# Tracked camera robot with a pan and tilt mast

## Who needs it and why
Teaching workshops and robotics clubs want to patrol a hall or yard by radio from a PC. They will also build and repair the robot themselves, so students must be able to get inside it.

## Size and mass
- At most 550 mm long and 420 mm wide with the camera ahead, and 850 mm high in any head position
- At most 12 kg without payload
- Lens at least 600 mm above the floor with the camera level

## Driving
- At least 0.4 m/s, and turns on the spot
- Slopes to 15 degrees in any direction with full payload
- Crosses cables and carpet strips 7 mm high

## Camera head
- Carries 2 kg
- Takes a 12 V camera, 40 x 40 mm, with a 1/4-20 UNC thread underneath
- Pans all round at 40 degrees/s or more
- Survives being turned by hand any number of times
- Tilts from 50 degrees up to 90 down, at 12 degrees/s or more
- Keeps its tilt when power fails

## Power and safety
- 12 V on board, half an hour of mixed use, charged in place
- One control on the robot stops every motor

## Environment and service
- Outdoors in rain from above
- Electronics and battery can be reached with the mast standing

## Volume and cost
- Ten a year
- About 3,000 euros each for parts and outside work
- No more than 500 euros for dedicated tooling in all

## Design

## What the brief loads
I size at the limits: 12 kg plus 2 kg payload, or 137 N.

- **15 degree slope:** 137 x sin 15 = 35.5 N, plus 15% rolling drag (21 N). On a 33.7 mm sprocket radius that is 0.95 N m per track.
- **Turning on the spot:** with friction 0.7, wheels 84 mm from the middle on average and tracks 276 mm apart, scrubbing takes 0.7 x 137 x 84 / 276 = 29 N per track. With drag, that is 1.3 N m. This governs.
- **Tilt:** payload, housing and camera are 2.5 kg, about 62 mm from the axis: 1.5 N m.
- **Pan on the slope, looking down:** 2.5 x 9.81 x 0.081 x sin 15 = 0.5 N m.

## Decisions

**1. The mast stands outside the body.** A mast through the middle would be stiffer and better balanced, but it would stand in the deck that must open. I put it over the rear of the right track, inside the skirt line. The price is stability, so the 1.3 kg battery lies low, forward and to the left.

**2. Metal carries the mast, not the shell.** Nylon is some forty times softer than aluminium. A milled 6061 bracket passes through a window in the body and bolts with four M5 screws to two 9.5 mm plates on edge across the hull. The hull is folded 1.9 mm 5052 sheet.

**3. Spur gears drive the tracks.** A 64:1 worm at 45% efficiency would give 0.027 x 64 x 0.45 = 0.8 N m, which is too little. Three 15:60 spur stages at about 80% give 1.4 N m, with 3.8 N m at the 7 A limit. The 9,000 rpm motor turns the sprocket at 140 rpm: 11 x 19 mm x 140 / 60 = 0.49 m/s.

The last mesh carries 3.8 / 0.024 = 158 N on steel teeth 6 mm wide. The output shaft runs in a ball bearing and a bush.

**4. The motors lie one above the other.** End to end they need 2 x 56 = 112 mm, but there are 97 mm between the gearboxes. Turning one gearbox over solves this, and both sides use the same parts.

**5. Ten sprung arms carry the road wheels.** Each wheel can rise 8.4 mm over 16 degrees. An average load takes up (13.7 - 8) / 3.2 = 1.8 mm of that, so a 7 mm strip also lifts the hull slightly. Most springs have 1.2 mm wire: 3.2 N/mm and 2.5 x 3.2 = 8 N preload, below a wheel's 13.7 N share. The rear pair is loaded most by the mast when the robot climbs, and uses 1.8 mm wire, 14.5 N/mm. The bought track has cored acetal links to save mass.

**6. The tilt motor turns with the head.** Fixed in the tube, it would tilt the camera 360 / 38 = 9.5 degrees for every pan turn. It hangs under the hollow spindle instead, and its leads and the camera's pass a 12-way slip ring. A cable loop would be cheaper, but it would tear when the head is turned repeatedly by hand.

**7. A worm holds the tilt.** Its lead angle is 3.5 degrees. Friction of 0.12 corresponds to 6.8 degrees, so the load cannot drive it back. The 90 rpm motor and 38-tooth wheel give 14 degrees/s. I rate the axis at 2.2 N m, with 4 N m at the current limit. That limit puts 4 / 0.0133 = 300 N of thrust on the worm. Upward, a cross pin and coupling pass it to a ball bearing; downward, the worm's shoulder rests on the flange of its bush. Pins in the cheeks stop the tilt at both ends.

**8. A clutch protects the pan drive.** A 16 rpm motor and an 18:36 gear pair give 48 degrees/s and 0.7 N m. The clutch slips at 1.2 N m, so a hand on the head does not force the gearmotor. Two 6805 bearings, 25 mm apart between centres, carry the head.

**9. The tube is also the electronics case.** It is 54 mm across with 2 mm walls. Four 38 x 48 mm boards stand back to back at its foot and both drives slide in from the top. The lens stands at about 672 mm without a telescope.

**10. The cost aim rules out moulds.** A mould for the 373 x 246 mm upper body would exceed the tooling allowance by itself. At ten a year I print it in PA12, with 2.5 mm walls, sockets and ledges in one piece.

## Bought parts
- Tracks, track motors, 22 mm gearmotors, bearings and composite bushes
- 12 V, 3.2 Ah lead-acid battery, dual track driver, 433 MHz modem and 5.8 GHz video sender
- Slip ring, camera, range sensors, headlamp, stop button, switch and aerials

## Leads
- Battery current passes a 15 A fuse and the main switch. The stop button then cuts the track driver and the mast's motor supply.
- One eight-core cable links vehicle and mast, through a strain relief and a gland.
- The camera lead runs down the spindle to a plug beside the tilt motor.
- Each radio has its own coax and aerial.

## Making
- **Folded 5052 sheet:** hull, tray, switch panel, housing and cover. Bends have an inside radius of one thickness, and corners are left open.
- **Flat 5052 sheet:** skirts and their hatches, pane retainer, connector plate, camera holder and lock.
- **6061 plate, laser cut, then drilled or reamed:** gearbox plates, side bearings, cheeks, pan motor holder and backing plates. Bearing seats in one plate are cut in one set-up.
- **PA12 powder printing:** upper body, nose, sprockets, arms, brackets, gear cases, cradle, board carrier, tether and bumper caps.
- **Turning:** aluminium mast fittings, posts, axles, motor rings and cross bar; acetal wheels, idlers and rollers; stainless pivot bushes, coupling, output and tilt shafts; the worm, with its thread cut on the lathe; the brass pan hub.
- **Turning and hobbing:** C45 wheels and pan pinion, 42CrMo4 pinion shafts with hardened teeth, brass motor pinions and pan gear, bronze worm wheel.
- **Milling:** mast bracket, housing mount and ABS deck hatch.
- **Other stock:** laser-cut ABS deck, acrylic pane and EPDM gasket; sawn and milled bumper; bent stainless bumper arms; coiled springs; tyres cut from rubber tube; etched and assembled boards.

## Assembly
1. Clinch the nuts into the hull and screw in both gearboxes.
2. Fit the arms with the harder springs at the rear, then sprockets, cross bar, nose and idlers.
3. Hook on the skirts, then lay on and pin the tracks.
4. Fit battery, tray with electronics, and backing plates.
5. Put on the upper body with bumper and aerials.
6. Build the pan and tilt unit, slide it into the tube, and lower the tube over the boards.
7. Bolt on the mast, then add housing and camera.
8. Close with switch panel, deck, hatch and rim.

**Service:** one screw opens the deck hatch. For the battery, pull off the rim, remove the deck, open the straps and lift by the webbing loop. The tracks are tensioned by sliding the idlers in their slots; a screw at each one clamps it from outside.

## Check against the brief
The model does not yet show the changes required below before release: it has no ballast or track brakes, its speed ramp is still 1 m/s², and the four mast boards still stand in the tube.
- **Length, width:** met, 495 of 550 mm and 372 of 420 mm over track, bumper and screw heads.
- **Height:** met, 703 mm level and at most 740 mm, at 45 degrees up, of 850 mm.
- **Mass:** 9.5 kg budgeted. Adding up the pieces gives about 10.9 kg, so it must be weighed; both are under 12. The remaining 1.1 kg must cover the ballast and brakes below.
- **Lens height:** met, 672 mm with the camera level against 600.
- **Speed:** met by calculation, 0.49 m/s against 0.4.
- **Turning on the spot:** to be tested. The rated 1.4 N m is barely above the 1.3 needed, so a floor with more grip than assumed draws on the 3.8 N m that the motors give for short spells.
- **15 degree slope:** torque is met, 0.95 N m needed per track against 1.4; stability is missed in the worst head pose. The estimated tipping angle is 19 degrees backward with the camera ahead, 15.5 in the worst head pose, and 19 to the right. The vehicle board's speed ramp of 1 m/s² counts as another 6 degrees in an uphill start, so it must come down to 0.3 m/s², or 2 degrees. That still asks for 15 + 2 = 17 degrees, which the worst head pose misses by 1.5. Before release, ballast must lie low in the left of the nose. It has to be sized for a safe margin in every head pose over these 17 degrees, and over 23 when the brakes below grip in reverse downhill, as with the drag (35.5 + 21) / (137 x cos 15) = tan 23; if the mass limit forbids that, the mast must move forward. To be tested.
- **7 mm strips:** to be tested. The skirts hang 10 mm above the floor with the springs extended, and lose some of that under load, most of all on the mast's side.
- **2 kg payload:** the tilt torque is met by calculation, 1.5 N m needed against 2.2. The worm's small ball bearing is to be tested under thrust.
- **Camera fit:** met. The 40 x 40 mm camera has 54 x 49 mm of room, a 1/4-20 screw from below and a 12 V supply.
- **Pan:** met under power, 48 degrees/s against 40 and 350 degrees each way. By hand the head turns endlessly without winding up a lead, but how long clutch and slip ring last is to be tested.
- **Tilt:** met, 65 degrees up to 110 down at 14 degrees/s, against 50, 90 and 12. It holds without power by calculation.
- **12 V and charging in place:** met, with a 12 V battery that is charged at 1 A through the capped socket on the switch panel.
- **Half an hour:** to be tested. It allows 3.2 / 0.5 = 6.4 A at most, and lead-acid gives less at that rate.
- **Stop:** met on the level, as the button cuts the supply of every motor; missed on a slope, where the robot could roll away and keep its track motors turning. Before release each track needs a spring-applied brake that sets when the supply is cut, holds 35.5 x 0.0337 / 2 = 0.6 N m at the sprocket and slips just above that, as locked tracks could tip the robot; it takes some battery current, and its type and place have to be worked out.
- **Rain:** to be tested. The hull's rear cooling slots are open, and need a hood if they let water in.
- **Radio from a PC:** not shown. The robot has its modem and video sender, but the PC's modem, video receiver and program have to be chosen, and the range tested across a yard.
- **Access:** met for the battery and the vehicle's electronics; missed for the four mast boards, as the tube must be lifted off its foot to reach them. Before release, these boards must move under the deck, which takes more cores up the mast; the room has to be worked out. The upper body itself comes off only after the mast is unbolted.
- **Ten a year, cost:** not costed. Prices have to be added up against the 3,000 euros each and the 500 for tooling before release. Printing, laser blanks, repeated parts and bought drives serve both the unit cost and the tooling limit.

Two more points stay open. Looking down to the right, the hood reaches about 115 mm past the skirt and could strike a person or door frame; the buyer must be asked whether the head has to face ahead while driving. The bumper leads the nose by only 5.6 mm; how far it gives in a collision has to be worked out, and its arms lengthened if that is more.

design.py (build123d, millimetres) builds the pieces and their assembly, and ends with product, the parts list, where each made piece names the folder of its shop programs. Its other words: bodies: what moves as one, the first standing still; joins: how the copies of a body hold; joints: a tree, each at 0 in the pose drawn; stops: copies that meet at the end of a range; couples: gears, screws, belts and cables; rolls: how it runs on the floor; springs: their two ends; cables: drawn only; order: each copy with the way it comes from, and how far; show: about six seconds of the product at work; along: threaded on before the wire is fixed; yearly: how many are made in a year; spec: the ratings, loads, sizes and flows of such a product; drives: what moves each axis; tools: tool points with their payload. Part 1 of 4:

FILE: design.py
"""Tracked camera robot with a pan and tilt mast. x is forward, y to the left, z up."""
import math

from build123d import *


# ---- Stock and fits
THIN, SHEET, HULL_T, STRIP, PLATE, THICK, SLAB = 1.21, 1.52, 1.9, 3.04, 4.76, 6.35, 9.53
WALL = 2.5  # of printed shells
EDGE = 0.3  # break of turned and cut edges, and lead-in of bores
PRESS = 0.03  # interference of pressed wheels and pinions
OUTPUT_PRESS = 0.05  # of a track gearbox's last wheel on its turned seat, H7/u8
PIN_FIT = 0.02  # interference of pressed pins
RACE_FIT = 0.01  # interference of a bearing's outer ring, N7
PITCH = {2.5: 0.45, 3: 0.5, 4: 0.7, 5: 0.8, 10: 0.75, 16: 1.5}  # ISO metric; M10 and M16 are fine threads
CLEAR = {2.5: 2.9, 3: 3.4, 4: 4.5, 5: 5.5}  # ISO 273 medium
CLINCH = {3: (4.2, 6.3, 1.5), 4: (5.4, 7.9, 2), 5: (6.4, 8.7, 2)}  # self-clinching nuts: hole, body, height
BEARING = {686: (6, 13, 5, 8.2), 688: (8, 16, 5, 10.6), 6800: (10, 19, 5, 12.9), 6805: (25, 37, 7, 28.8)}  # bore, outside, width, over the inner ring
SIDES = (-1, 1)  # right, left

# ---- Tracks and wheels
TRACK_Y, TRACK_W, LINK_PITCH, LINKS = 138, 80, 19, 55
KNUCKLE_D, PAD_TOP, TRACK_PIN_HEAD = 8, 5.5, (3, 0.3)
TRACK_PIN_D, LINK_WALL, LINK_SKIN, HORN_W = 2, 1.2, 2, 4  # the moulded links are cored from the wheels' side
SPROCKET_X, AXLE_Z, SPROCKET_TEETH = -194, 79, 11
SPROCKET_R = LINK_PITCH / 2 / math.sin(math.pi / SPROCKET_TEETH)
TOOTH_ROW, TOOTH_W, TOOTH_TIP_R = 21, 4, 35.6
SPROCKET_HUB_D, SPROCKET_HUB_IN, SPROCKET_WEB, DRUM_D, DRUM_BORE = 24, 42, 4, 38, 32
SLOT_X, SLOT_TRAVEL, CROSS_BAR_D = 212, 10, 15.875  # the idlers' tensioning slots and the bar between them
WHEEL_D, TYRE_T, TYRE_W, WHEEL_ROW = 48, 3, 8, 9
WHEEL_Z = PAD_TOP + KNUCKLE_D / 2 + WHEEL_D / 2
MID_X, WHEEL_PITCH = 11, 70
WHEELS_X = [MID_X + k * WHEEL_PITCH for k in range(-2, 3)]
SLACK = 10  # the track leaves the ground this far beyond the end wheels
WHEEL_HOLE_D, WHEEL_HOLE_R, WHEEL_HOLES = 11, 13.5, 6
IDLER_D, IDLER_HALF, IDLER_HOLE_D, IDLER_HOLE_R, IDLER_PLAY = 56.6, 20, 10, 18, 0.5  # the screw clamps the axle alone and leaves the bearings this end float
ROLLER_Z, ROLLER_HALF = 92, 9
ROLLER_D = 2 * round(AXLE_Z + SPROCKET_R - KNUCKLE_D / 2 - ROLLER_Z - 0.1, 1)

# ---- Suspension, about the arm's pivot, which stands high enough to keep the arm 11 clear of the track's ramps at full bump
PIVOT_Z, ARM_TRAIL, ARM_R, ARM_W, ARM_SWING = 52, 28, 7.5, 23, 16
ARM_DROP = PIVOT_Z - WHEEL_Z
SEAT_Y, SPRING_Z, SPIGOT_H = ARM_R - ARM_DROP, 11.5, 4
DROOP_HALF, DROOP_TOP, DROOP_W = 2.5, 15, 6.5  # the lug above the hub
AXLE_D, AXLE_HEAD, AXLE_PRESS = 8, (11, 1.5), 0.08
ARM_EYE, ARM_GAP, ARM_PLAY, BUSH_FLANGE, PIVOT_FLANGE, BRACKET_T = 10, 4.5, 0.5, 1, 20, 4  # the hub runs on two flanged composite bushes 8 x 10
CLIP_GROOVE = (6, 0.75)  # for DIN 6799 size 6
BRACKET_SCREW, BRACKET_PEG, PEG_D = (-16, 17), (-30, 18), 4
BRACKET_HEEL = 18  # plate and rib run on this far behind the spring's seat, which so bears on the hull and doesn't twist the plate
SPRING_WIRE, SPRING_D, SPRING_COILS, SPRING_FITTED, SPRING_FREE = 1.2, 11, 6, 24, 26.5
REAR_SPRING_WIRE, REAR_SPRING_D, REAR_SPRING_COILS, REAR_SPRING_FREE = 1.8, 13, 4.5, 25  # the two rear arms carry the mast uphill, and are sprung harder

# ---- Hull and tray
HULL_Y, FLOOR_Z, HULL_TOP, REAR_X = 92, 30, 124, -228
FLOOR_REAR, FLOOR_FRONT, KNEE_Z, SIDE_FRONT, FLANGE_Y, FLANGE_FRONT = -205, 203, 46, 238, 74, 175
HULL_IN, REAR_TOP, CORNER_GAP = HULL_Y - HULL_T, HULL_TOP - 0.3, 0.5
TRAY_TOP = HULL_TOP + SHEET
BOLT_Y = 80.5
TRAY_SCREWS = [(x, s * BOLT_Y) for x in (-205, -165, 155) for s in SIDES]
LIP_X, LIP_TOP, LIP_Y = (-56, 116), 143, 101.3
BATTERY, BATTERY_AT, CRADLE_T, STRAP_W, STRAP_T, STRAP_X = (134, 67, 61), (57, 31), 4, 20, 1.5, 32
CRADLE_EAR, HANDLE_H, HANDLE_W = 76, 32, 40  # the lifting strap's handle stands up through the tray
VENT, VENT_PITCH, VENTS, VENT_Z = (4, 44), 9, 9, 88  # slots in the rear wall, which cool the track motors
TRAY_WELL, TRAY_HOLE_AT, TRAY_HOLE_D = (150, 76), (-62, 6), 20
CONTROLLER, CONTROLLER_AT, CONTROLLER_HOLES, STANDOFF_L = (90, 56), (-22, -44), (80, 46), 8
DRIVER, DRIVER_AT, DRIVER_EAR = (64, 50, 18), (92, -46), 37
RADIO, RADIO_AT, RADIO_EAR = (36, 36, 14), (-52, 58), 23
SENDER, SENDER_AT, SENDER_EAR = (28, 18, 9), (-48, 29), 19
SMA_D, SMA_H = 6.35, 9  # SMA sockets, 1/4-36 UNS
BOARD_T, SOCKET_H = 1.6, 6
SOCKETS = {  # JST PH (power and charge: VH; camera and tilt: SH), named for what they lead to: ways, x, y; those at a mast board's top or bottom edge open sideways
    "Vehicle board": {"power": (4, -35, 8), "charge": (2, 29, -22), "mast": (8, -25, 22), "video": (3, -10, 22), "radio": (4, 1, 22), "lamp": (2, 11, 22),
                      "left sensor": (4, 24, 22), "right sensor": (4, 35, 8), "track driver": (6, 34, -8)},
    "Supply board": {"mast": (8, -2.5, -24), "interface": (6, 7, -10), "driver": (4, 0, 19)},
    "Interface board": {"supply": (6, -5, -24), "camera": (4, 7, 10), "processor": (7, -2, 19)},
    "Driver board": {"supply": (4, 0, -19), "pan": (6, 8, 10), "tilt": (6, -8, 10), "processor": (10, 0, 24)},
    "Processor board": {"interface": (7, -2, -19), "hall": (3, -9, 10), "driver": (10, 0, 24)},
}

# ---- Hull nose
FRONT_X, FRONT_Z, GLACIS_X = 257, (44, 90), 178
SENSOR_D, SENSOR_L, SENSOR_Y, SENSOR_Z, SENSOR_SINK = 32, 12, 46, 65, 2
LAMP_D, LAMP_L, LAMP_X, LAMP_Z, BARREL_D, BARREL_L = 35, 22, 251, 110, 44, 36
BROW_R, BROW_W, BROW_L, BROW_H = 98, 100, 36, 2.5  # the round-fronted swell that the lamp stands on
GLACIS_SEAM = [(68, 54), (75, 44)]  # down the slope, and y
LAMP_LEAD_Z = 99
NOSE_SCREWS = [(228, 52), (196, 106)]

# ---- Track gearbox, about its output shaft; z runs outward from the motor plate
MODULE, PINION_TEETH, WHEEL_TEETH, SHIFT, BACKLASH = 0.8, 15, 60, 0.3, 0.05
CENTRES = MODULE * (PINION_TEETH + WHEEL_TEETH) / 2
STAGE = WHEEL_TEETH / PINION_TEETH
MOTOR_ANGLE = 42
SHAFTS = [(2 * CENTRES, 0), (CENTRES, 0), (0, 0)]  # first, second, output
MOTOR_AT = (2 * CENTRES + CENTRES * math.cos(math.radians(MOTOR_ANGLE)), CENTRES * math.sin(math.radians(MOTOR_ANGLE)))
GEAR_ROOM, GEAR_W, WHEELS_Z, GEAR_CASE_WALL = 25, 6, (1.5, 9, 16.5), 1.7
GEAR_HOLE_D, GEAR_HOLE_R = 12, 14
SPACER_D, SPACER_L = 7.1, 12  # self-clinching standoffs M4, flush with the bearing plate's inner face
GEAR_Y = HULL_IN - SPACER_L - GEAR_ROOM
GEAR_POSTS = [(x, s * y) for x, y in ((-22, 22), (45, 27)) for s in SIDES]
GEAR_MOUNTS, GEAR_DOWELS, GEAR_DOWEL = [(-20, 0), (14, 22), (14, -22)], [(-3, 23), (-3, -23)], (4, 12)
JOURNAL_D, SEAT_D, OUTPUT_D, OUTPUT_FLAT, OUTPUT_FLAT_L, OUTPUT_END_Y = 5.97, 8, 10, 3.5, 31, 128
OUTPUT_END = OUTPUT_END_Y - GEAR_Y
POST_D, POST_SPIGOT = 9.525, 6
MOTOR_D, MOTOR_L, MOTOR_BOSS, MOTOR_SHAFT, MOTOR_SHAFT_L, MOTOR_SCREW = 35.8, 50, 13, 3.175, 13, 12.5  # size 540
MOTOR_PINION_Z, MOTOR_PINION_W = 0.8, 7.4
MOTOR_SEAT, MOTOR_BOSS_L = 15, 4.5  # the seat lets the pinion through; a ring on the motor's boss centres it there

# ---- Skirts
SKIRT_Y, SKIRT_X, SKIRT_TOP, SKIRT_LOW = 181, 12, 114, 18
SKIRT_END = [(168, SKIRT_TOP), (163, 80), (180, 42), (162, 28), (133, SKIRT_LOW)]  # from the skirt's middle
HATCH_X, HATCH_HALF, HATCH_Z, HATCH_EAR = 16, 35, (38, 108), (47, 43)
SCALLOP_PITCH, SCALLOP_R, SCALLOP_DROP = 68, 14, 8
POSTS_X = [HATCH_X + k * 94 for k in (-1, 0, 1)]
HOOK_NECK, HOOK_HEAD, HOOK_SLIDE = 6, 10, 9  # the end posts stand on flush studs in the skirt and hook into keyholes in the hull
SKIRT_WINDOW = (52, 32, 64)  # width, height, middle

# ---- Upper body, deck and bumper
BODY_X, BODY_Y, BODY_R, BODY_TOP = 139, 104, 11, 240
ARMOUR_Y, ARMOUR_LOW, SHOULDER_Z, ROOF_Z, ARMOUR_REAR = 120, 165, 224, 235, -77
BROW_X, NOSE_X, NOSE_Z = 163, 209, 200
ARMOUR_SIDE = [(BODY_R - BODY_X, ROOF_Z), (BODY_X, ROOF_Z), (BROW_X, SHOULDER_Z), (NOSE_X, NOSE_Z), (NOSE_X, 180), (200, ARMOUR_LOW), (68, ARMOUR_LOW), (50, 195),
               (12, 195), (-10, 173), (-10, ARMOUR_LOW), (ARMOUR_REAR, ARMOUR_LOW), (ARMOUR_REAR, 213), (BODY_R - BODY_X, 213)]
RECESS, RECESS_AT, CATCH_X = (52, 4, 34), (-46, 194), -14
NOSE_SEAMS = {  # by the corner of the side outline at which their facet begins: how far down the facet, and y
    1: [[(18, -112), (25, -116)]],
    2: [[(12, 72), (32, 97), (46, 85), (51, 84)], [(17, 56), (34, 42), (51, 44)], [(12, 15), (29, 38)], [(17, -21), (36, -36), (51, -34)], [(12, -61), (28, -40)],
        [(16, -80), (28, -91), (43, -76), (51, -76)], [(1.5, -116), (5, -118.5)], [(45, -117), (50.5, -110)]],
    3: [[(1, y), (19, y)] for y in (84, 44, -34, -76)],
    4: [[(1.5, 44), (9, 40), (9, 16)]],
}
GROOVE_W, GROOVE_DEEP = 1.6, 0.8  # of the seams in printed shells
BODY_SCREWS_X, BODY_SCREW_Z = (-38, 98), 135
BUSHING_AT, BUSHING_HOLE, BUSHING_WALL = (-66, 153), (12, 10.8), 2  # split strain relief of the mast cable, whose plug passes this hole lengthwise
RIM_W, RIM_Z = 4, (235.5, 244)
DECK_Z, DECK_T, DECK_REAR, LEDGE = 223, 3, -85, 8.5
FOAM_T, FOAM_W, FOAM_GAP = 2, 3, 1.4  # tape that seals deck and hatch, and the gap that it is squeezed into
DECK_SCREW_X, DECK_SCREW_Y = (-77, 128), 54
LID_X, LID_Y, LID_T, LID_PLUG, OPENING, OPENING_AT, OPENING_R = (DECK_REAR, 64), (-13, 85), 1.5, 2.5, (118, 82), (-3, 36), 6
BAY_Z, BAY_Y, BAY_LIP, BAY_SCREW_Z, BAY_SCREW_Y = 189, 92.5, 207, 200, 60
SHELF_LAP, SCUPPER, SCUPPER_Y = 4, (5, 4), 96  # the switch panel lies on a shelf, which drains through the rear wall
STOP_AT, SWITCH_AT, FUSE_AT, JACK_AT, BAY_HOLE_AT = ((-111, y) for y in (-51, 0, 32, 60, 80))
BAY_HOLE_D, BAY_GROMMET_BORE = 12, 4  # the SMA plugs pass the bare hole, and a slit grommet then closes round both coax
ANTENNA_X, ANTENNA_Z, ANTENNA_D, ANTENNA_L, ANTENNA_FEED, LUG_T = -153, 218, 13, 300, 8, 5
AERIAL_Y, AERIAL_D, AERIAL_L = -24, 9, 50  # the video sender's stub hangs under the same lug
BUMPER_X, BUMPER_TOP, BUMPER_W, BUMPER_H, BUMPER_WALL, BUMPER_R, BUMPER_L, CAP_T = 242, 176, 41.275, 28.575, 1.5, 2, 314, 8
BUMPER_SEAMS = [[(-15, 87), (-4, 75), (17, 93)], [(-17, -83), (-8, -74)], [(0, -75), (17.5, -91)]]
BUMPER_FRONT_SEAM, CAP_RIB = [(-92, 11.5), (-93, 6)], (28, 2, 1.2)
SEAM_W, SEAM_DEEP = 1.191, 0.4
ROD_D, ROD_Y, ROD_BEND, ROD_X, ROD_WEB = 7.938, 92, 12, (180, 229), 3
ROD_Z, ROD_END = BUMPER_TOP + ROD_BEND, BUMPER_TOP - BUMPER_H + BUMPER_WALL

# ---- Mast
MAST_X, MAST_Y, FOOT_Z, TUBE_TOP, TUBE_D, TUBE_WALL = -131, -150, 160, 559, 53.975, 2
FOOT_D, FOOT_BORE, COLLAR_D, FOOT_H, FOOT_SEAT = 44, 26, 60, 47, 32
TUBE_L = TUBE_TOP - FOOT_Z - FOOT_SEAT
GLAND_M, GLAND_Z, GLAND_FACE, GLAND_SPOT = 16, 12.5, 18.5, 22.5  # M16 x 1.5: the gland comes on the cable, whose plug passes the thread lengthwise
FOOT_BOLT_R, COLLAR_SCREW_Z, COLLAR_SCREWS = 17.5, 40, (15, 105, 195, 285)
FOOT_BOLTS = [(FOOT_BOLT_R * math.cos(math.radians(a)), FOOT_BOLT_R * math.sin(math.radians(a))) for a in (45, 135, 225, 315)]
BLOCK_X, BLOCK_Y, BLOCK_Z = (-127, -83), (-118, WALL + 0.3 - BODY_Y), (151, 184)  # the bracket's upright, which passes through the body's wall
RIBS_X, RIB_H, RIB_W, RIB_END = (-121, -89), 18, 14, 88  # the two backing plates stand on edge across the hull
RIB_HOLE_D, RIB_HOLE_PITCH, RIB_HOLES, RIB_HOLE_Y = 10, 15, 9, -52  # lightening holes, which begin clear of the mast's end
MAST_BOLTS_Z = (156, 177)
MAST_BOLTS = [(x, z) for x in RIBS_X for z in MAST_BOLTS_Z]
BACKING_SCREWS = [(x, s * BOLT_Y) for x in RIBS_X for s in SIDES]
MAST_BOARD, MAST_BOARD_HOLE, BOARDS_Z, BOARD_Y = (38, 48), (15.5, 20.5), (36, 87), 4.75
CARRIER_SCREW_R, CARRIER_SCREW_ANGLE, CARRIER_BASE, COLLAR_NUT_R = 19, 55, 3, 24.7

# ---- Pan and tilt drive; z from the tube's top
PAN, TILT = 42, 3
DRIVE_TURN = -80  # the pan motor's side of the tube
THIRDS = (0, 120, 240)
CAP_TOP = 25.5
CAP_LOW, SPIGOT_D, CAP_SCREW_Z, CAP_SCREWS = -18, 49.8, -9, [a + 90 for a in THIRDS]  # the spigot and its three flush screws
CAP_SEAL_Z, CAP_GROOVE = -3.5, (47.6, 2)  # for an O-ring 47 x 1.5
PAN_BEARINGS_Z, SEAL_Z, SEAL_GROOVE = (CAP_LOW, 7), 20, (24.7, 2.5)
NECK_D, NECK_TOP, TONGUE_Z, TONGUE_Y, SPINDLE_END = 30, 39, 29, 8, -35
CROSS_SCREW, DOWEL, DOWEL_DEEP = (8.3, 34), (-7.5, 34), 4
LEAD_X, LEAD_HOLE, LEAD_SEAL = -9.5, 3.6, (4.2, 2.5)  # the camera lead's way down the spindle
RETAINER_T, DISC_D, STAY_R, STAY_D, STAY_L = 3, 49.6, 21.5, 6.35, 153
STAYS = [(STAY_R * math.cos(math.radians(a + 60)), STAY_R * math.sin(math.radians(a + 60))) for a in THIRDS]
HOLDER_D, HOLDER_BORE, HOLDER_SEAT, WEB_Z, HOLDER_END, HOLDER_SCREWS_Z, LEAD_SLOT = 30, 22.5, 23, (-60, -57), -152, (-26, -147.5), (-35, -135, 7.938, 10.3)
COUPLER, COUPLER_AT = (4.1, 7.8, 14), (-13.3, -107)  # the camera lead's plug lies in that slot
COUPLING_END, COUPLING_SCREW_Z, KEY_HOLE, WORM_END = -55.5, -52, 245, -47.5
WORM_PIN_D, WORM_PIN_Z = 2, -42  # this pin takes the worm's thrust through the coupling to the ball bearing
SERVO_D, SERVO_BOSS, SERVO_SHAFT, SERVO_SHAFT_L, SERVO_PCD, SERVO_CAN, SERVO_ENCODER = 22, 12, 4, 12, 17, 32, 10  # 22 mm planetary gear motors
TILT_GEARHEAD, PAN_GEARHEAD = 21.7, 26
SERVO_SCREWS = [(SERVO_PCD / 2 * math.cos(math.radians(a)), SERVO_PCD / 2 * math.sin(math.radians(a))) for a in (45, 135, 225, 315)]
PAN_MODULE, PAN_TEETH, PAN_PINION_TEETH, PAN_GEAR_Z, PAN_FLANGE, PAN_JOURNAL, PAN_SEAT, PAN_WAY = 0.5, 36, 18, (-169.5, -164.5), 3.5, 9, 10, 7.3
PAN_CENTRES = PAN_MODULE * (PAN_TEETH + PAN_PINION_TEETH) / 2
PAN_PINION_Z, PAN_PINION_W, PINION_SCREW_Z, DISC_T = -176, 11.5, 3.6, PLATE  # the set screw lies 1.4 below the pan gear
CLUTCH_D, CLUTCH_T, CLUTCH_FITTED = 20, 0.8, 0.95  # disc spring DIN 2093 B 20, 1.35 high when free
LINING_D, LINING_T = 16, 1  # the clutch's two PTFE-faced washers
SLIP_D, SLIP_L, SLIP_Z, SLIP_STUB, SLIP_SCREW = 12.4, 19.5, -161, (5, 4), (60, -158.3)  # capsule slip ring in the pan hub
TETHER_T, TETHER_SCREWS = 2, [(-8, 0), (-14, 0)]
DISC_Z = CAP_LOW - RETAINER_T - STAY_L - DISC_T
HALL_R, HALL_ANGLE, HALL_L, HALL_GAP = 12.5, 120, 30, 1.5
HALL_AT = (HALL_R * math.cos(math.radians(HALL_ANGLE)), HALL_R * math.sin(math.radians(HALL_ANGLE)))
MAGNET_AT = (HALL_R * math.cos(math.radians(HALL_ANGLE + DRIVE_TURN)), HALL_R * math.sin(math.radians(HALL_ANGLE + DRIVE_TURN)))
WORM_MODULE, WORM_D, WORM_TEETH, WORM_Z, WORM_WHEEL_W, WORM_BACKLASH = 0.7, 11.4, 38, (45, 59), 7, 0.08
WORM_NECK, WORM_TIP = 8.8, WORM_D + 2 * WORM_MODULE
WORM_CHAMFER = (WORM_TIP - WORM_NECK) / 2  # 45 degrees to below the root, so that the thread runs out blunt at both ends
WORM_LEAD, LEAD_ANGLE = math.pi * WORM_MODULE, math.degrees(math.atan(WORM_MODULE / WORM_D))
TILT_X, TILT_Z = (WORM_D + WORM_MODULE * WORM_TEETH) / 2, 52
EYE_D, WHEEL_PIN_D, WHEEL_PIN_Y = 19.98, 2.5, 5.4
CHEEK_R, CHEEK_Y, CHEEK_SCREW_X, CHEEK_BORE = 12.5, 13.9, 7.5, 6
PAN_RANGE, TILT_RANGE = 350, (-65, 110)  # from straight ahead and level; the bare tilt drive makes 280 degrees, but the housing would meet the mast
STOP_PIN_D, STOP_PIN_L, STOP_PIN_R = 3, 10, 13  # a pin in each cheek meets its side bearing at both ends of the tilt range
STOP_PIN_ANGLE = -TILT_RANGE[0] - math.degrees(math.acos((EYE_D + STOP_PIN_D) / 2 / STOP_PIN_R))  # forward from upright
STOP_PIN_AT = (STOP_PIN_R * math.sin(math.radians(STOP_PIN_ANGLE)), STOP_PIN_R * math.cos(math.radians(STOP_PIN_ANGLE)))
HOME_R, HOME_ANGLE, HOME_SWITCH, HOME_SEAT = 12, -60, (3, 12), 10  # a Hall switch in the left cheek is on from just below this tilt up to the stop
HOME_MAGNET_AT = (TILT_X + HOME_R * math.sin(math.radians(HOME_ANGLE)), TILT_Z + HOME_R * math.cos(math.radians(HOME_ANGLE)))
CHEEK_MIDDLE = CHEEK_Y + THICK / 2

# ---- Camera housing, about the tilt axis
CASE_LOW, CASE_TOP, COVER_Y, COVER_REAR, HOOD_TOP, HOOD_LOW = 29, 91.5, 29.5, -66, 91, 55
CASE_X, CASE_Y, CASE_RIM, TAB_W = (-65, 50), 28.2, 90, 14
CASE_SCREWS = [(-58, 64), (43, 64), (-31, 36), (17, 36)]
PANE, PANE_T, GASKET_T, PANE_Z, PANE_HOLES, WINDOW = (54, 60), 3, 1, 59.5, (40, 45), (38, 32)
LEAD_PLATE, LEAD_PLATE_AT, LEAD_PLATE_SCREW = (40, 30), (-39, 10), 15  # to the left, so that the lead clears the neck when the camera looks up
MOUNT_X, MOUNT_W, MOUNT_T, MOUNT_SLOT, MOUNT_SINK, MOUNT_NOTCH = (-20, 30), 45, 9, (22, 13), 3.5, 4.763
MOUNT_Z = CASE_LOW + THIN
MOUNT_SCREWS = [(a * CHEEK_SCREW_X, b * CHEEK_MIDDLE) for a in SIDES for b in SIDES]
SLED, SLED_X, LOCK_X, LOCK_Y, CAMERA_X, CAMERA_W = (102, 50), -12, -14, 12, 14, 40
SLED_Z = MOUNT_Z + MOUNT_T


# ---- Turned outlines, as (radius, z)
def stepped(start, *steps, edge=EDGE):
    """Steps (diameter, end) from start, with their outer corners broken; (first, last) in place of a diameter is a cone."""
    steps = [(*(d if isinstance(d, tuple) else (d, d)), end) for d, end in steps]
    points = []
    for k, (first, last, end) in enumerate(steps):
        before, after = steps[k - 1][1] if k else -999, steps[k + 1][0] if k + 1 < len(steps) else -999
        lead, tail = (min(edge, (d - other) / 2) if d > other and first == last else 0 for d, other in ((first, before), (last, after)))
        rise, fall = (0.6 if 0 < step < min(edge, 0.1) else step for step in (lead, tail))  # the smallest steps lead in by a taper
        points += [(first / 2 - lead, start), (first / 2, start + rise), (last / 2, end - fall), (last / 2 - tail, end)]
        start = end
    points = [(round(r, 4), round(z, 4)) for r, z in points]
    return [p for p, q in zip(points, [None] + points) if p != q]


def bored(start, *steps, edge=EDGE):
    """The same for a bore, whose mouths get a lead-in."""
    return [(-r, z) for r, z in stepped(start, *((-d, end) for d, end in steps), edge=edge)]


def tip_d(module, teeth, shift=0):
    return module * (teeth + 2 + 2 * shift)


PINION_D, GEAR_D = tip_d(MODULE, PINION_TEETH, SHIFT), tip_d(MODULE, WHEEL_TEETH, -SHIFT)
FIRST_TEETH, SECOND_TEETH = (WHEELS_Z[0] + GEAR_W, 16), (WHEELS_Z[1] + GEAR_W, 23.4)
FIRST_SHAFT = stepped(-3.5, (JOURNAL_D, 1.1), (SEAT_D + PRESS, FIRST_TEETH[0]), (PINION_D, FIRST_TEETH[1]), (SEAT_D, 23.9), (JOURNAL_D, 28.5), edge=0.2)
SECOND_SHAFT = stepped(-3.5, (JOURNAL_D, 1.1), (7.8, WHEELS_Z[1]), (SEAT_D + PRESS, SECOND_TEETH[0]), (PINION_D, SECOND_TEETH[1]), (SEAT_D, 23.9), (JOURNAL_D, 28.5), edge=0.2)
OUTPUT_SHAFT = stepped(-3.5, (JOURNAL_D, 1.1), (7.8, WHEELS_Z[2]), (SEAT_D + OUTPUT_PRESS, WHEELS_Z[2] + GEAR_W), (12, GEAR_ROOM), (OUTPUT_D + 0.006, 31), (9.9, OUTPUT_END))
GEAR_WHEEL = stepped(0, (GEAR_D, GEAR_W), edge=0.2), bored(0, (SEAT_D, GEAR_W))
MOTOR_PINION = stepped(0, (PINION_D, MOTOR_PINION_W), edge=0.2), bored(0, (3.145, MOTOR_PINION_W))
MOTOR_RING = stepped(0, (MOTOR_SEAT - 0.04, MOTOR_BOSS_L), edge=0.2), bored(0, (MOTOR_BOSS - PRESS, MOTOR_BOSS_L), edge=0.2)
GEAR_POST = stepped(-3, (POST_SPIGOT - 0.04, 0), (POST_D, GEAR_ROOM), (POST_SPIGOT - 0.04, GEAR_ROOM + 3))
ARM_IN, ARM_OUT = ARM_GAP + BUSH_FLANGE, ARM_GAP + BUSH_FLANGE + ARM_W
PIVOT_L = ARM_OUT + BUSH_FLANGE + ARM_PLAY
PIVOT_BUSH = stepped(0, (PIVOT_FLANGE, ARM_GAP), (AXLE_D - 0.02, PIVOT_L)), bored(0, (5.2, PIVOT_L), edge=0.2)
HUB_IN = HULL_Y + ARM_OUT - TRACK_Y
RIM_D = WHEEL_D - 2 * TYRE_T
WHEEL_RIMS = [step for z in (-WHEEL_ROW, WHEEL_ROW) for step in ((13, z - TYRE_W / 2 - 1.5), (RIM_D + 2, z - TYRE_W / 2), (RIM_D + 2 * PRESS, z + TYRE_W / 2), (RIM_D + 2, z + TYRE_W / 2 + 1.5))]
HUB = HUB_IN + 0.3, WHEEL_ROW + TYRE_W / 2 + 1.5
ROAD_WHEEL = stepped(HUB[0], *WHEEL_RIMS, edge=0), bored(HUB[0], (AXLE_D + 0.1, HUB[1]))
WHEEL_CLIP_Z = HUB[1] + 0.2
WHEEL_AXLE = stepped(HUB_IN - ARM_W - AXLE_HEAD[1], (AXLE_HEAD[0], HUB_IN - ARM_W), (AXLE_D + AXLE_PRESS, HUB_IN), (AXLE_D - 0.04, WHEEL_CLIP_Z + 3))
IDLER = stepped(-IDLER_HALF, (24, -14), (IDLER_D, -4), (24, 4), (IDLER_D, 14), (24, IDLER_HALF), edge=0), bored(-IDLER_HALF, (15.97, 5 - IDLER_HALF), (13.5, IDLER_HALF - 5), (15.97, IDLER_HALF))
IDLER_IN = TRACK_Y - IDLER_HALF - HULL_Y
IDLER_END = IDLER_IN + 2 * IDLER_HALF + IDLER_PLAY
IDLER_AXLE = stepped(-1.5, (8, 0), (22, 4), (14, IDLER_IN - 1), (10.4, IDLER_IN), (7.99, IDLER_END)), bored(-1.5, (5.3, IDLER_END), edge=0.2)
CROSS_BAR = stepped(-HULL_IN, (CROSS_BAR_D, HULL_IN))
ROLLER = stepped(-ROLLER_HALF, (ROLLER_D, -4), (14, 4), (ROLLER_D, ROLLER_HALF), edge=0), bored(-ROLLER_HALF, (8.1, ROLLER_HALF))
CLIP_Z = TRACK_Y - HULL_Y + ROLLER_HALF + 0.2
POST_STEPS = (12.7, TRACK_Y - HULL_Y - ROLLER_HALF - 0.2), (8, SKIRT_Y - HULL_Y)
HOOK_GRIP = HULL_T + 0.25
SKIRT_POST, HOOK_POST = stepped(0, *POST_STEPS), stepped(-HOOK_GRIP - 2.5, (HOOK_HEAD, -HOOK_GRIP), (HOOK_NECK, 0), *POST_STEPS)
FOOT = stepped(0, (FOOT_D, 24), ((FOOT_D, COLLAR_D), FOOT_SEAT - 1), (COLLAR_D, FOOT_H), edge=1.2), bored(0, (FOOT_BORE, FOOT_SEAT), (TUBE_D + 0.15, FOOT_H), edge=0.5)
CAP = stepped(CAP_LOW, (SPIGOT_D, 0), (TUBE_D, 3), ((TUBE_D, 51), 4.5), (51, 9), ((51, 31), CAP_TOP)), bored(CAP_LOW, (37, PAN_BEARINGS_Z[1] + 7), (34, PAN_BEARINGS_Z[1] + 8), (28.1, CAP_TOP), edge=0.5)
SPINDLE = (stepped(SPINDLE_END, (24.94, CAP_LOW - 0.5), (25.004, PAN_BEARINGS_Z[1] + 7), (27.9, CAP_TOP + 0.5), (NECK_D, NECK_TOP - 2.5), ((NECK_D, 24), NECK_TOP)),
           bored(SPINDLE_END, (BEARING[686][1] - RACE_FIT, SPINDLE_END + 5), (10.5, SPINDLE_END + 6), (7, NECK_TOP - 8), (8, NECK_TOP)))
TUBE = stepped(0, (TUBE_D, TUBE_L)), bored(0, (TUBE_D - 2 * TUBE_WALL, TUBE_L), edge=0.6)
SPACER_BUSH = stepped(0, (36.8, PAN_BEARINGS_Z[1] - CAP_LOW - 7)), bored(0, (33.5, PAN_BEARINGS_Z[1] - CAP_LOW - 7))
RETAINER = stepped(0, (DISC_D, RETAINER_T)), bored(0, (34, RETAINER_T))
STAY_STUD = 9
STAY = stepped(0, (STAY_D, STAY_L), (3, STAY_L + STAY_STUD))
TILT_HOLDER = (stepped(HOLDER_END, (HOLDER_D, CAP_LOW - 1), (28.4, CAP_LOW)),
               bored(HOLDER_END, (HOLDER_SEAT, HOLDER_END + 10), (HOLDER_BORE, WEB_Z[0]))[:-2] + [(HOLDER_BORE / 2, WEB_Z[0]), *((SERVO_BOSS / 2 + 0.05, z) for z in WEB_Z), (HOLDER_BORE / 2, WEB_Z[1])]
               + bored(WEB_Z[1], (HOLDER_BORE, SPINDLE_END - 0.5), (25, CAP_LOW))[2:])
COUPLING = stepped(COUPLING_END, (12, SPINDLE_END - 1), (8, SPINDLE_END)), bored(COUPLING_END, (SERVO_SHAFT + 0.02, WORM_END - 1.5), (5.8, WORM_END - 0.7), (6.02, SPINDLE_END), edge=0.1)
PAN_HUB = (stepped(DISC_Z + 0.5, (PAN_JOURNAL - 0.04, DISC_Z + DISC_T + 0.5), (PAN_SEAT, PAN_GEAR_Z[1] + LINING_T + CLUTCH_FITTED), (CLUTCH_D + 0.2, HOLDER_END - PAN_FLANGE), (HOLDER_D, HOLDER_END), (HOLDER_SEAT - 0.05, HOLDER_END + 9), edge=0.2),
           bored(DISC_Z + 0.5, (PAN_WAY, SLIP_Z))[:-2] + [(PAN_WAY / 2, SLIP_Z), (SLIP_D / 2 + 0.05, SLIP_Z)] + bored(SLIP_Z, (SLIP_D + 0.1, HOLDER_END + 9))[2:])
PAN_GEAR = stepped(PAN_GEAR_Z[0], (tip_d(PAN_MODULE, PAN_TEETH), PAN_GEAR_Z[1]), edge=0.2), bored(PAN_GEAR_Z[0], (PAN_SEAT + 0.03, PAN_GEAR_Z[1]), edge=0.1)
PAN_PINION = stepped(0, (tip_d(PAN_MODULE, PAN_PINION_TEETH), PAN_PINION_W), edge=0.2), bored(0, (SERVO_SHAFT + 0.02, PAN_PINION_W), edge=0.2)
WORM = stepped(WORM_END, (5.99, NECK_TOP + BUSH_FLANGE + 0.1), (WORM_NECK, WORM_Z[0]), ((WORM_NECK, WORM_TIP), WORM_Z[0] + WORM_CHAMFER), (WORM_TIP, WORM_Z[1] - WORM_CHAMFER),
               ((WORM_TIP, WORM_NECK), WORM_Z[1]), (WORM_NECK, WORM_Z[1] + 1.5))
WORM_WHEEL = (stepped(0.1 - TONGUE_Y, (13, -WORM_WHEEL_W / 2), (tip_d(WORM_MODULE, WORM_TEETH), WORM_WHEEL_W / 2), (13, TONGUE_Y - 0.1), edge=0.2), bored(0.1 - TONGUE_Y, (8, TONGUE_Y - 0.1)))
SEAT_END, SHAFT_END = CHEEK_Y + THICK - 0.3, 25
TILT_SHAFT = stepped(-SHAFT_END, (5, -SEAT_END), (CHEEK_BORE - 0.03, -CHEEK_Y), (7.97, CHEEK_Y), (CHEEK_BORE - 0.03, SEAT_END), (5, SHAFT_END), edge=0.25)


# ---- The track's way round its wheels
def track_pins(idler_x):
    """The pins, one pitch apart and clockwise from the sprocket's top, and how far the last link overruns the first pin."""
    corner = WHEEL_Z - PAD_TOP
    rounds = [(complex(SPROCKET_X, AXLE_Z), SPROCKET_R), (complex(idler_x, AXLE_Z), SPROCKET_R), (complex(WHEELS_X[-1] + SLACK, WHEEL_Z), corner), (complex(WHEELS_X[0] - SLACK, WHEEL_Z), corner)]
    pairs = list(zip(rounds, rounds[1:] + rounds[:1]))
    normals = [math.atan2((b - a).imag, (b - a).real) + math.acos((ra - rb) / abs(b - a)) for (a, ra), (b, rb) in pairs]
    way = []
    for ((a, ra), (b, rb)), begin, end in zip(pairs, normals, normals[1:] + normals[:1]):
        turn = (begin - end) % math.tau
        way += [a + ra * 1j ** (begin / math.pi * 2), *(b + rb * 1j ** ((begin - turn * k / 90) / math.pi * 2) for k in range(90))]
    pins = [way[0]]
    for a, b in zip(way, way[1:] + [way[0] + 2 * LINK_PITCH]):
        while len(pins) <= LINKS and abs(b - pins[-1]) >= LINK_PITCH:
            along = (b - a) / abs(b - a)
            last = (pins[-1] - a) / along
            pins.append(a + along * (last.real + math.sqrt(LINK_PITCH ** 2 - last.imag ** 2)))
    return pins[:LINKS], (pins[-1] - pins[0]).real


IDLER_X = SLOT_X
for _ in range(12):  # the idler is shifted until the track closes
    IDLER_X += track_pins(IDLER_X)[1] / 2


# ---- Sketches and features that several pieces share
def frame(origin, z, x=None):
    return Location(Plane(origin, x_dir=x, z_dir=z))


def radial(angle, r, z):
    """On a round face, pointing outward."""
    return Rot(0, 0, angle) * frame((r, 0, z), (1, 0, 0), (0, 1, 0))


def beside(side, x, z, out):
    """On the robot's right or left, pointing outward, with y up."""
    return frame((x, side * out, z), (0, side, 0), (-side, 0, 0))


FLIP = Rot(180, 0, 0)
UP, DOWN = (Align.CENTER, Align.CENTER, Align.MIN), (Align.CENTER, Align.CENTER, Align.MAX)


def section(outside, bore=None):
    """Half the section of a turned piece."""
    with BuildSketch(Plane.XZ) as half:
        Polygon(*outside, *reversed(bore or [(0, outside[0][1]), (0, outside[-1][1])]), align=None)
    return half.sketch


def outline(plane, points, radius=0):
    with BuildSketch(plane) as shape:
        Polygon(*points, align=None)
        if radius:
            fillet(shape.vertices(), radius)
    return shape.sketch


def band(plane, points, t, radius=None):
    """The section of a folded sheet along its middle line; the inside radius is one thickness unless given."""
    with BuildSketch(plane) as shape:
        with BuildLine():
            FilletPolyline(*points, radius=(radius or t) + t / 2)
        trace(line_width=t)
    return shape.sketch


def oblong(plane, xs, ys, radius=0):
    return outline(plane, [(xs[0], ys[0]), (xs[1], ys[0]), (xs[1], ys[1]), (xs[0], ys[1])], radius)


def seams(plane, lines, width):
    with BuildSketch(plane) as shape:
        for line in lines:
            for a, b in zip(line, line[1:]):
                SlotCenterPoint((Vector(a) + Vector(b)) / 2, b, width)
    return shape.sketch


def shrunk(shape, by):
    with BuildSketch() as smaller:
        add(shape)
        offset(amount=-by)
    return smaller.sketch


def facet(upper, lower):
    """The plane of a face that runs across the robot between two points of its side view, with x down the face."""
    slope = Vector(lower[0] - upper[0], 0, lower[1] - upper[1]).normalized()
    return Plane((upper[0], 0, upper[1]), slope, (-slope.Z, 0, slope.X))


def teeth(module, count, z=0, shift=0, backlash=BACKLASH):
    """A 20 degree involute wheel with a tooth on +x."""
    pressure, pitch_r = math.radians(20), module * count / 2
    base, root, tip = pitch_r * math.cos(pressure), pitch_r - module * (1.25 - shift), pitch_r + module * (1 + shift)
    involute = lambda angle: math.tan(angle) - angle
    half = lambda r: (module * (math.pi / 2 + 2 * shift * math.tan(pressure)) - backlash) / (2 * pitch_r) + involute(pressure) - involute(math.acos(min(base / r, 1)))
    point = lambda r, angle: (r * math.cos(angle), r * math.sin(angle))
    radii, step = (root, (root + tip) / 2, tip), math.tau / count
    edges = []
    for k in range(count):
        rise, fall = ([point(r, k * step + way * half(r)) for r in radii[::-way]] for way in (-1, 1))
        edges += [Edge.make_three_point_arc(*arc) for arc in (rise, (rise[2], point(tip, k * step), fall[0]), fall, (fall[2], point(root, (k + 0.5) * step), point(root, (k + 1) * step - half(root))))]
    return Pos(0, 0, z) * Face(Wire(edges))


def cut_teeth(module, count, z, shift=0, backlash=BACKLASH):
    """Cuts the tooth spaces of the blank between the heights z."""
    with BuildSketch(Plane.XY.offset(z[0])) as spaces:
        Circle(tip_d(module, count, shift) / 2 + 1)
        add(teeth(module, count, 0, shift, backlash), mode=Mode.SUBTRACT)
    extrude(spaces.sketch, z[1] - z[0], mode=Mode.SUBTRACT)


def holes(d, depth, places):
    """Holes that go down from each place."""
    with Locations(*places):
        Cylinder(d / 2, depth, align=DOWN, mode=Mode.SUBTRACT)


def through(d, places, reach=12):
    with Locations(*places):
        Cylinder(d / 2, 2 * reach, mode=Mode.SUBTRACT)


def tapped(m, depth, places):
    """Blind threads, with three pitches of core hole under them."""
    holes(m, depth, places)
    holes(m - PITCH[m], depth + 3 * PITCH[m], places)


def countersunk(m, depth, places):
    """For ISO 10642 heads."""
    holes(CLEAR[m], depth, places)
    with Locations(*places):
        Cone(0, 1.12 * m + 0.1, 1.12 * m + 0.1, align=DOWN, mode=Mode.SUBTRACT)


def level(points, z):
    return [Pos(x, y, z) for x, y in points]


def under(points, z):
    return [Pos(x, y, z) * FLIP for x, y in points]


def block(xs, ys, zs, mode=Mode.ADD):
    with Locations(tuple(sum(v) / 2 for v in (xs, ys, zs))):
        Box(*(abs(v[1] - v[0]) for v in (xs, ys, zs)), mode=mode)


def about(size, middle=0):
    return middle - size / 2, middle + size / 2


ARMS = [beside(s, x - s * ARM_TRAIL, PIVOT_Z, HULL_Y) for s in SIDES for x in WHEELS_X]  # trailing on the right, leading on the left
GEARBOXES = [beside(s, SPROCKET_X, AXLE_Z, GEAR_Y) * Rot(0, 0, 90 + 90 * s) for s in SIDES]  # the left one is turned over
GEAR_WALL = HULL_Y - GEAR_Y
CRADLE_SCREWS = [(BATTERY_AT[0] + s * CRADLE_EAR, BATTERY_AT[1]) for s in SIDES]
STANDOFFS = [(CONTROLLER_AT[0] + a * CONTROLLER_HOLES[0] / 2, CONTROLLER_AT[1] + b * CONTROLLER_HOLES[1] / 2) for a in SIDES for b in SIDES]
DRIVER_SCREWS, RADIO_SCREWS, SENDER_SCREWS = ([(x + s * ear, y) for s in SIDES] for (x, y), ear in ((DRIVER_AT, DRIVER_EAR), (RADIO_AT, RADIO_EAR), (SENDER_AT, SENDER_EAR)))
MODULE_SCREWS = DRIVER_SCREWS + RADIO_SCREWS + SENDER_SCREWS
SENSORS = [frame((FRONT_X - SENSOR_SINK, s * SENSOR_Y, SENSOR_Z), (1, 0, 0)) for s in SIDES]
BAY_NUTS = [(DECK_SCREW_X[0], s * DECK_SCREW_Y) for s in SIDES]
DECK_BOSSES = [(DECK_SCREW_X[1], s * DECK_SCREW_Y) for s in SIDES]
KEYHOLES_X = POSTS_X[::2]
PANE_SCREWS = [(a * PANE_HOLES[0] / 2, b * PANE_HOLES[1] / 2) for a in SIDES for b in SIDES]
BOARD_SCREWS = [(s * MAST_BOARD_HOLE[0], s * MAST_BOARD_HOLE[1]) for s in SIDES]


def glacis_z(x):
    return HULL_TOP + (FRONT_Z[1] - HULL_TOP) * (x - GLACIS_X) / (FRONT_X - GLACIS_X)


def belly_z(x):
    return FLOOR_Z + (FRONT_Z[0] - FLOOR_Z) * (x - FLOOR_FRONT) / (FRONT_X - FLOOR_FRONT)


# ---- Hull
SIDE_LOW, SIDE_HIGH = FLOOR_Z + 2 * HULL_T, HULL_TOP - 2 * HULL_T
SIDE_TAIL = [(FLOOR_REAR + 5, SIDE_LOW), (FLOOR_REAR - 5, SIDE_LOW), (REAR_X, KNEE_Z), (REAR_X, SIDE_HIGH)]
SIDE_PROW = [(GLACIS_X + 9, SIDE_HIGH), (SIDE_FRONT, glacis_z(SIDE_FRONT)), (SIDE_FRONT, belly_z(SIDE_FRONT)), (FLOOR_FRONT + 15, SIDE_LOW)]
TRAY_TAIL = [(REAR_X, HULL_Y), (-BODY_X, HULL_Y), (BODY_R - BODY_X, BODY_Y), (LIP_X[0] - 2, BODY_Y)]
TRAY_PROW = [(LIP_X[1] + 2, BODY_Y), (GLACIS_X - 3, BODY_Y), (GLACIS_X, BODY_Y - 3)]


def vents():
    with BuildSketch(Plane.YZ.offset(REAR_X)) as slots:
        with Locations((0, VENT_Z)), GridLocations(VENT_PITCH, 0, VENTS, 1):
            SlotOverall(VENT[1], VENT[0], rotation=90)
    return slots.sketch


def make_hull():
    t, bend = HULL_T, 2 * HULL_T
    low, high, start = SIDE_LOW, SIDE_HIGH, SIDE_TAIL[0][0]
    mid_y, mid_z = HULL_Y - t / 2, FLOOR_Z + t / 2
    with BuildPart() as hull:
        extrude(band(Plane.YZ.offset(start), [(-mid_y, low + 1), (-mid_y, mid_z), (mid_y, mid_z), (mid_y, low + 1)], t), FLOOR_FRONT - start, dir=(1, 0, 0))
        block((start - 2, start), about(2 * (HULL_Y - bend)), (FLOOR_Z, FLOOR_Z + t))
        extrude(band(Plane.XZ, [(start - 2, mid_z), (FLOOR_REAR, mid_z), (REAR_X + t / 2, KNEE_Z), (REAR_X + t / 2, REAR_TOP)], t), HULL_IN - CORNER_GAP, both=True)
        for s in SIDES:
            extrude(outline(Plane.XZ.offset(-s * HULL_IN), SIDE_TAIL + SIDE_PROW), t, dir=(0, s, 0))
            extrude(band(Plane.YZ.offset(REAR_X + t + 0.5), [(s * mid_y, high - 1), (s * mid_y, HULL_TOP - t / 2), (s * FLANGE_Y, HULL_TOP - t / 2)], t), FLANGE_FRONT - REAR_X - t - 0.5, dir=(1, 0, 0))
        through(CLINCH[5][0], ARMS, 3)
        through(PEG_D + 0.3, [at * Pos(*BRACKET_PEG) for at in ARMS], 3)
        through(GEAR_DOWEL[0] + 0.2, [at * Pos(x, y, GEAR_WALL) for at in GEARBOXES for x, y in GEAR_DOWELS], 3)
        through(CLINCH[4][0], [at * Pos(*BRACKET_SCREW) for at in ARMS] + level(TRAY_SCREWS + BACKING_SCREWS, HULL_TOP) + level(CRADLE_SCREWS, FLOOR_Z), 3)
        through(OUTPUT_D + 2, [at * Pos(0, 0, GEAR_WALL) for at in GEARBOXES], 3)
        through(CLEAR[4], [at * Pos(x, y, GEAR_WALL) for at in GEARBOXES for x, y in GEAR_MOUNTS] + [beside(s, HATCH_X, ROLLER_Z, HULL_Y) for s in SIDES], 3)
        through(3.9, [beside(s, x, z, HULL_Y) for s in SIDES for x, z in NOSE_SCREWS], 3)
        with BuildSketch(Plane.XZ):
            with Locations((SLOT_X, AXLE_Z)):
                SlotCenterToCenter(SLOT_TRAVEL, 8.3)
            for x in KEYHOLES_X:
                SlotCenterPoint((x + HOOK_SLIDE / 2 - 0.2, ROLLER_Z), (x + HOOK_SLIDE, ROLLER_Z), HOOK_NECK + 0.4)
                with Locations((x + HOOK_SLIDE, ROLLER_Z)):
                    Circle(HOOK_HEAD / 2 + 0.4)
        extrude(amount=HULL_Y, both=True, mode=Mode.SUBTRACT)
        extrude(vents(), t, dir=(1, 0, 0), mode=Mode.SUBTRACT)
    return hull.part


def tray_well(z):
    return oblong(Plane.XY.offset(z), about(TRAY_WELL[0], BATTERY_AT[0]), about(TRAY_WELL[1], BATTERY_AT[1]), 5)


def make_tray():
    t = SHEET
    half = [*TRAY_TAIL, (LIP_X[0] - 2, LIP_Y - 3 * t), (LIP_X[0], LIP_Y - 3 * t), (LIP_X[0], LIP_Y - 2 * t),
            (LIP_X[1], LIP_Y - 2 * t), (LIP_X[1], LIP_Y - 3 * t), (LIP_X[1] + 2, LIP_Y - 3 * t), *TRAY_PROW]
    base = Plane.XY.offset(HULL_TOP)
    with BuildPart() as tray:
        extrude(outline(base, [(x, -y) for x, y in half] + half[::-1]), t)
        for s in SIDES:
            extrude(band(Plane.YZ.offset(LIP_X[0]), [(s * (LIP_Y - 3 * t), HULL_TOP + t / 2), (s * (LIP_Y - t / 2), HULL_TOP + t / 2), (s * (LIP_Y - t / 2), LIP_TOP)], t), LIP_X[1] - LIP_X[0], dir=(1, 0, 0))
        extrude(tray_well(HULL_TOP), t, mode=Mode.SUBTRACT)
        through(TRAY_HOLE_D, level([TRAY_HOLE_AT], HULL_TOP), 3)  # for the leads from the hull
        through(CLEAR[4], level(TRAY_SCREWS + BACKING_SCREWS, HULL_TOP), 3)
        through(CLINCH[3][0], level(STANDOFFS + MODULE_SCREWS, HULL_TOP), 3)
        through(CLINCH[4][0], [beside(s, x, BODY_SCREW_Z, LIP_Y) for s in SIDES for x in BODY_SCREWS_X], 3)
    return tray.part

def make_hull_nose():
    half, rear = HULL_IN - 0.3, FLOOR_FRONT + 0.5
    skin = [(GLACIS_X + 0.5, glacis_z(GLACIS_X + 0.5) - 0.3), (FRONT_X, FRONT_Z[1]), (FRONT_X, FRONT_Z[0]), (rear, FLOOR_Z), (rear, FLOOR_Z + 5), (GLACIS_X + 12, 98), (GLACIS_X + 0.5, 116)]
    room = [(GLACIS_X - 5, glacis_z(GLACIS_X - 5) - 3), (FRONT_X - WALL, glacis_z(FRONT_X - WALL) - 2.8), (FRONT_X - WALL, belly_z(FRONT_X - WALL) + 2.6), (GLACIS_X - 5, belly_z(GLACIS_X - 5) + 2.6)]
    glacis = facet(*skin[:2])
    brow = glacis.to_local_coords(Vector(LAMP_X, 0, glacis_z(LAMP_X))).X
    lamp = frame((LAMP_X, 0, LAMP_Z), (1, 0, 0))
    screws = [beside(s, x, z, half) for s in SIDES for x, z in NOSE_SCREWS]
    with BuildPart() as nose:
        extrude(outline(Plane.XZ, skin), half, both=True)
        fillet(nose.edges().filter_by(Axis.Y).group_by(Axis.X)[-1], 2)
        extrude(outline(Plane.XZ, room), half - WALL, both=True, mode=Mode.SUBTRACT)
        extrude(oblong(Plane.XZ, (GLACIS_X, SLOT_X + 15), about(CROSS_BAR_D + 3, AXLE_Z), 8), half, both=True, mode=Mode.SUBTRACT)  # room for the cross bar
        with Locations(*screws):
            Cylinder(4.5, 13, align=DOWN)
        with Locations(*SENSORS):
            Cylinder(SENSOR_D / 2 + 2.2, SENSOR_L + 2, align=DOWN)
        with BuildSketch(glacis):
            with Locations((brow - BROW_R, 0)):
                Circle(BROW_R)
            add(oblong(Plane.XY, (brow - BROW_L, brow + 1), about(BROW_W), 4), mode=Mode.INTERSECT)
        extrude(amount=BROW_H)
        extrude(seams(glacis, [GLACIS_SEAM], GROOVE_W), -GROOVE_DEEP, mode=Mode.SUBTRACT)
        with Locations(lamp):
            Cylinder(BARREL_D / 2, BARREL_L, align=DOWN)
        holes(2.7, 13, screws)
        holes(SENSOR_D + 0.3, SENSOR_L + SENSOR_SINK, [at * Pos(0, 0, SENSOR_SINK) for at in SENSORS])
        holes(SENSOR_D - 8, SENSOR_L + 2, SENSORS)
        holes(LAMP_D + 0.3, LAMP_L + 8, [lamp * Pos(0, 0, 8)])
        holes(LAMP_D - 6, BARREL_L - WALL, [lamp])
        through(6, [frame((LAMP_X - BARREL_L, 0, LAMP_LEAD_Z), (1, 0, 0))], 4)  # the lamp's lead
    return nose.part


def make_battery_cradle():
    length, width = BATTERY[0] + 0.6, BATTERY[1] + 0.6
    with BuildPart() as cradle:
        extrude(oblong(Plane.XY, about(length + 2 * WALL), about(width + 2 * WALL), 3), CRADLE_T + 10)
        with BuildSketch():
            SlotCenterToCenter(2 * CRADLE_EAR, 14)
        extrude(amount=CRADLE_T)
        block(about(length), about(width), (CRADLE_T, 20), Mode.SUBTRACT)
        for s in SIDES:
            strap = about(STRAP_W + 2, s * STRAP_X)
            block(strap, about(2 * width), (0, STRAP_T + 0.3), Mode.SUBTRACT)
            for y in SIDES:
                block(strap, (y * (BATTERY[1] - 0.2) / 2, y * width), (0, 20), Mode.SUBTRACT)
        block(about(STRAP_W + 2), about(2 * width), (CRADLE_T - STRAP_T - 0.3, 20), Mode.SUBTRACT)  # for the lifting strap
        for x, w in ((0, 30), (-54, 14), (54, 14)):
            extrude(oblong(Plane.XY, about(w, x), about(width - 16), 4), CRADLE_T, mode=Mode.SUBTRACT)
        through(CLEAR[4], level([(s * CRADLE_EAR, 0) for s in SIDES], 0))
    return cradle.part


# ---- Track gearbox
MOTOR_SCREWS = [(MOTOR_AT[0] - s * MOTOR_SCREW * math.sin(math.radians(MOTOR_ANGLE)), MOTOR_AT[1] + s * MOTOR_SCREW * math.cos(math.radians(MOTOR_ANGLE))) for s in SIDES]
PLATE_OUTLINE = [(-29, -29), (50, -34), (70, -10), (70, 10), (50, 34), (-29, 29)]
MOTOR_PLATE_OUTLINE = [*PLATE_OUTLINE[:2], (73, -29), (101, 8), (101, 24), (80, 39), PLATE_OUTLINE[-1]]
PLATE_R, BUSH_SEAT, RACE_RELIEF = 7, 8, 16.5


def make_motor_plate():
    with BuildPart() as plate:
        extrude(outline(Plane.XY, MOTOR_PLATE_OUTLINE, PLATE_R), PLATE, dir=(0, 0, -1))
        through(BUSH_SEAT, level(SHAFTS, 0))
        through(POST_SPIGOT, level(GEAR_POSTS, 0))
        through(MOTOR_SEAT, level([MOTOR_AT], 0))
        countersunk(3, PLATE, level(MOTOR_SCREWS, 0))
    return plate.part


def make_bearing_plate():
    with BuildPart() as plate:
        extrude(outline(Plane.XY, PLATE_OUTLINE, PLATE_R), THICK)
        through(BUSH_SEAT, level(SHAFTS[:2], 0))
        through(POST_SPIGOT, level(GEAR_POSTS, 0))
        through(SPACER_D, level(GEAR_MOUNTS, 0))
        through(GEAR_DOWEL[0] - PIN_FIT, level(GEAR_DOWELS, 0))
        through(RACE_RELIEF, level(SHAFTS[2:], 0))
        holes(BEARING[6800][1] - RACE_FIT, BEARING[6800][2], under(SHAFTS[2:], 0))
    return plate.part


def make_gear_case():
    """Closes the room between the plates, which is packed with lithium grease."""
    rim, window = (outline(Plane.XY, points, PLATE_R) for points in (MOTOR_PLATE_OUTLINE, PLATE_OUTLINE))
    height = GEAR_ROOM - 0.2
    with BuildPart() as case:
        extrude(rim, height)
        extrude(shrunk(rim, GEAR_CASE_WALL), height - GEAR_CASE_WALL, mode=Mode.SUBTRACT)
        extrude(shrunk(window, GEAR_CASE_WALL), height, mode=Mode.SUBTRACT)
    return case.part


def make_motor_ring():
    with BuildPart() as ring:
        revolve(section(*MOTOR_RING), Axis.Z)
    return ring.part


def make_gearbox_post():
    with BuildPart() as post:
        revolve(section(GEAR_POST), Axis.Z)
        tapped(4, 10, [Pos(0, 0, GEAR_POST[-1][1]), Pos(0, 0, GEAR_POST[0][1]) * FLIP])
    return post.part


def make_motor_pinion():
    with BuildPart() as pinion:
        revolve(section(*MOTOR_PINION), Axis.Z)
        cut_teeth(MODULE, PINION_TEETH, (0, MOTOR_PINION_W), SHIFT)
    return pinion.part


def make_gear_wheel():
    with BuildPart() as wheel:
        revolve(section(*GEAR_WHEEL), Axis.Z)
        through(GEAR_HOLE_D, PolarLocations(GEAR_HOLE_R, WHEEL_HOLES).locations)
        cut_teeth(MODULE, WHEEL_TEETH, (0, GEAR_W), -SHIFT)
    return wheel.part


def make_first_pinion_shaft():
    with BuildPart() as shaft:
        revolve(section(FIRST_SHAFT), Axis.Z)
        cut_teeth(MODULE, PINION_TEETH, FIRST_TEETH, SHIFT)
    return shaft.part


def make_second_pinion_shaft():
    with BuildPart() as shaft:
        revolve(section(SECOND_SHAFT), Axis.Z)
        cut_teeth(MODULE, PINION_TEETH, SECOND_TEETH, SHIFT)
    return shaft.part


def make_output_shaft():
    with BuildPart() as shaft:
        revolve(section(OUTPUT_SHAFT), Axis.Z)
        block(about(OUTPUT_D), (OUTPUT_FLAT, OUTPUT_D), (OUTPUT_END - OUTPUT_FLAT_L, OUTPUT_END), Mode.SUBTRACT)
        tapped(4, 13, [Pos(0, 0, OUTPUT_END)])
    return shaft.part
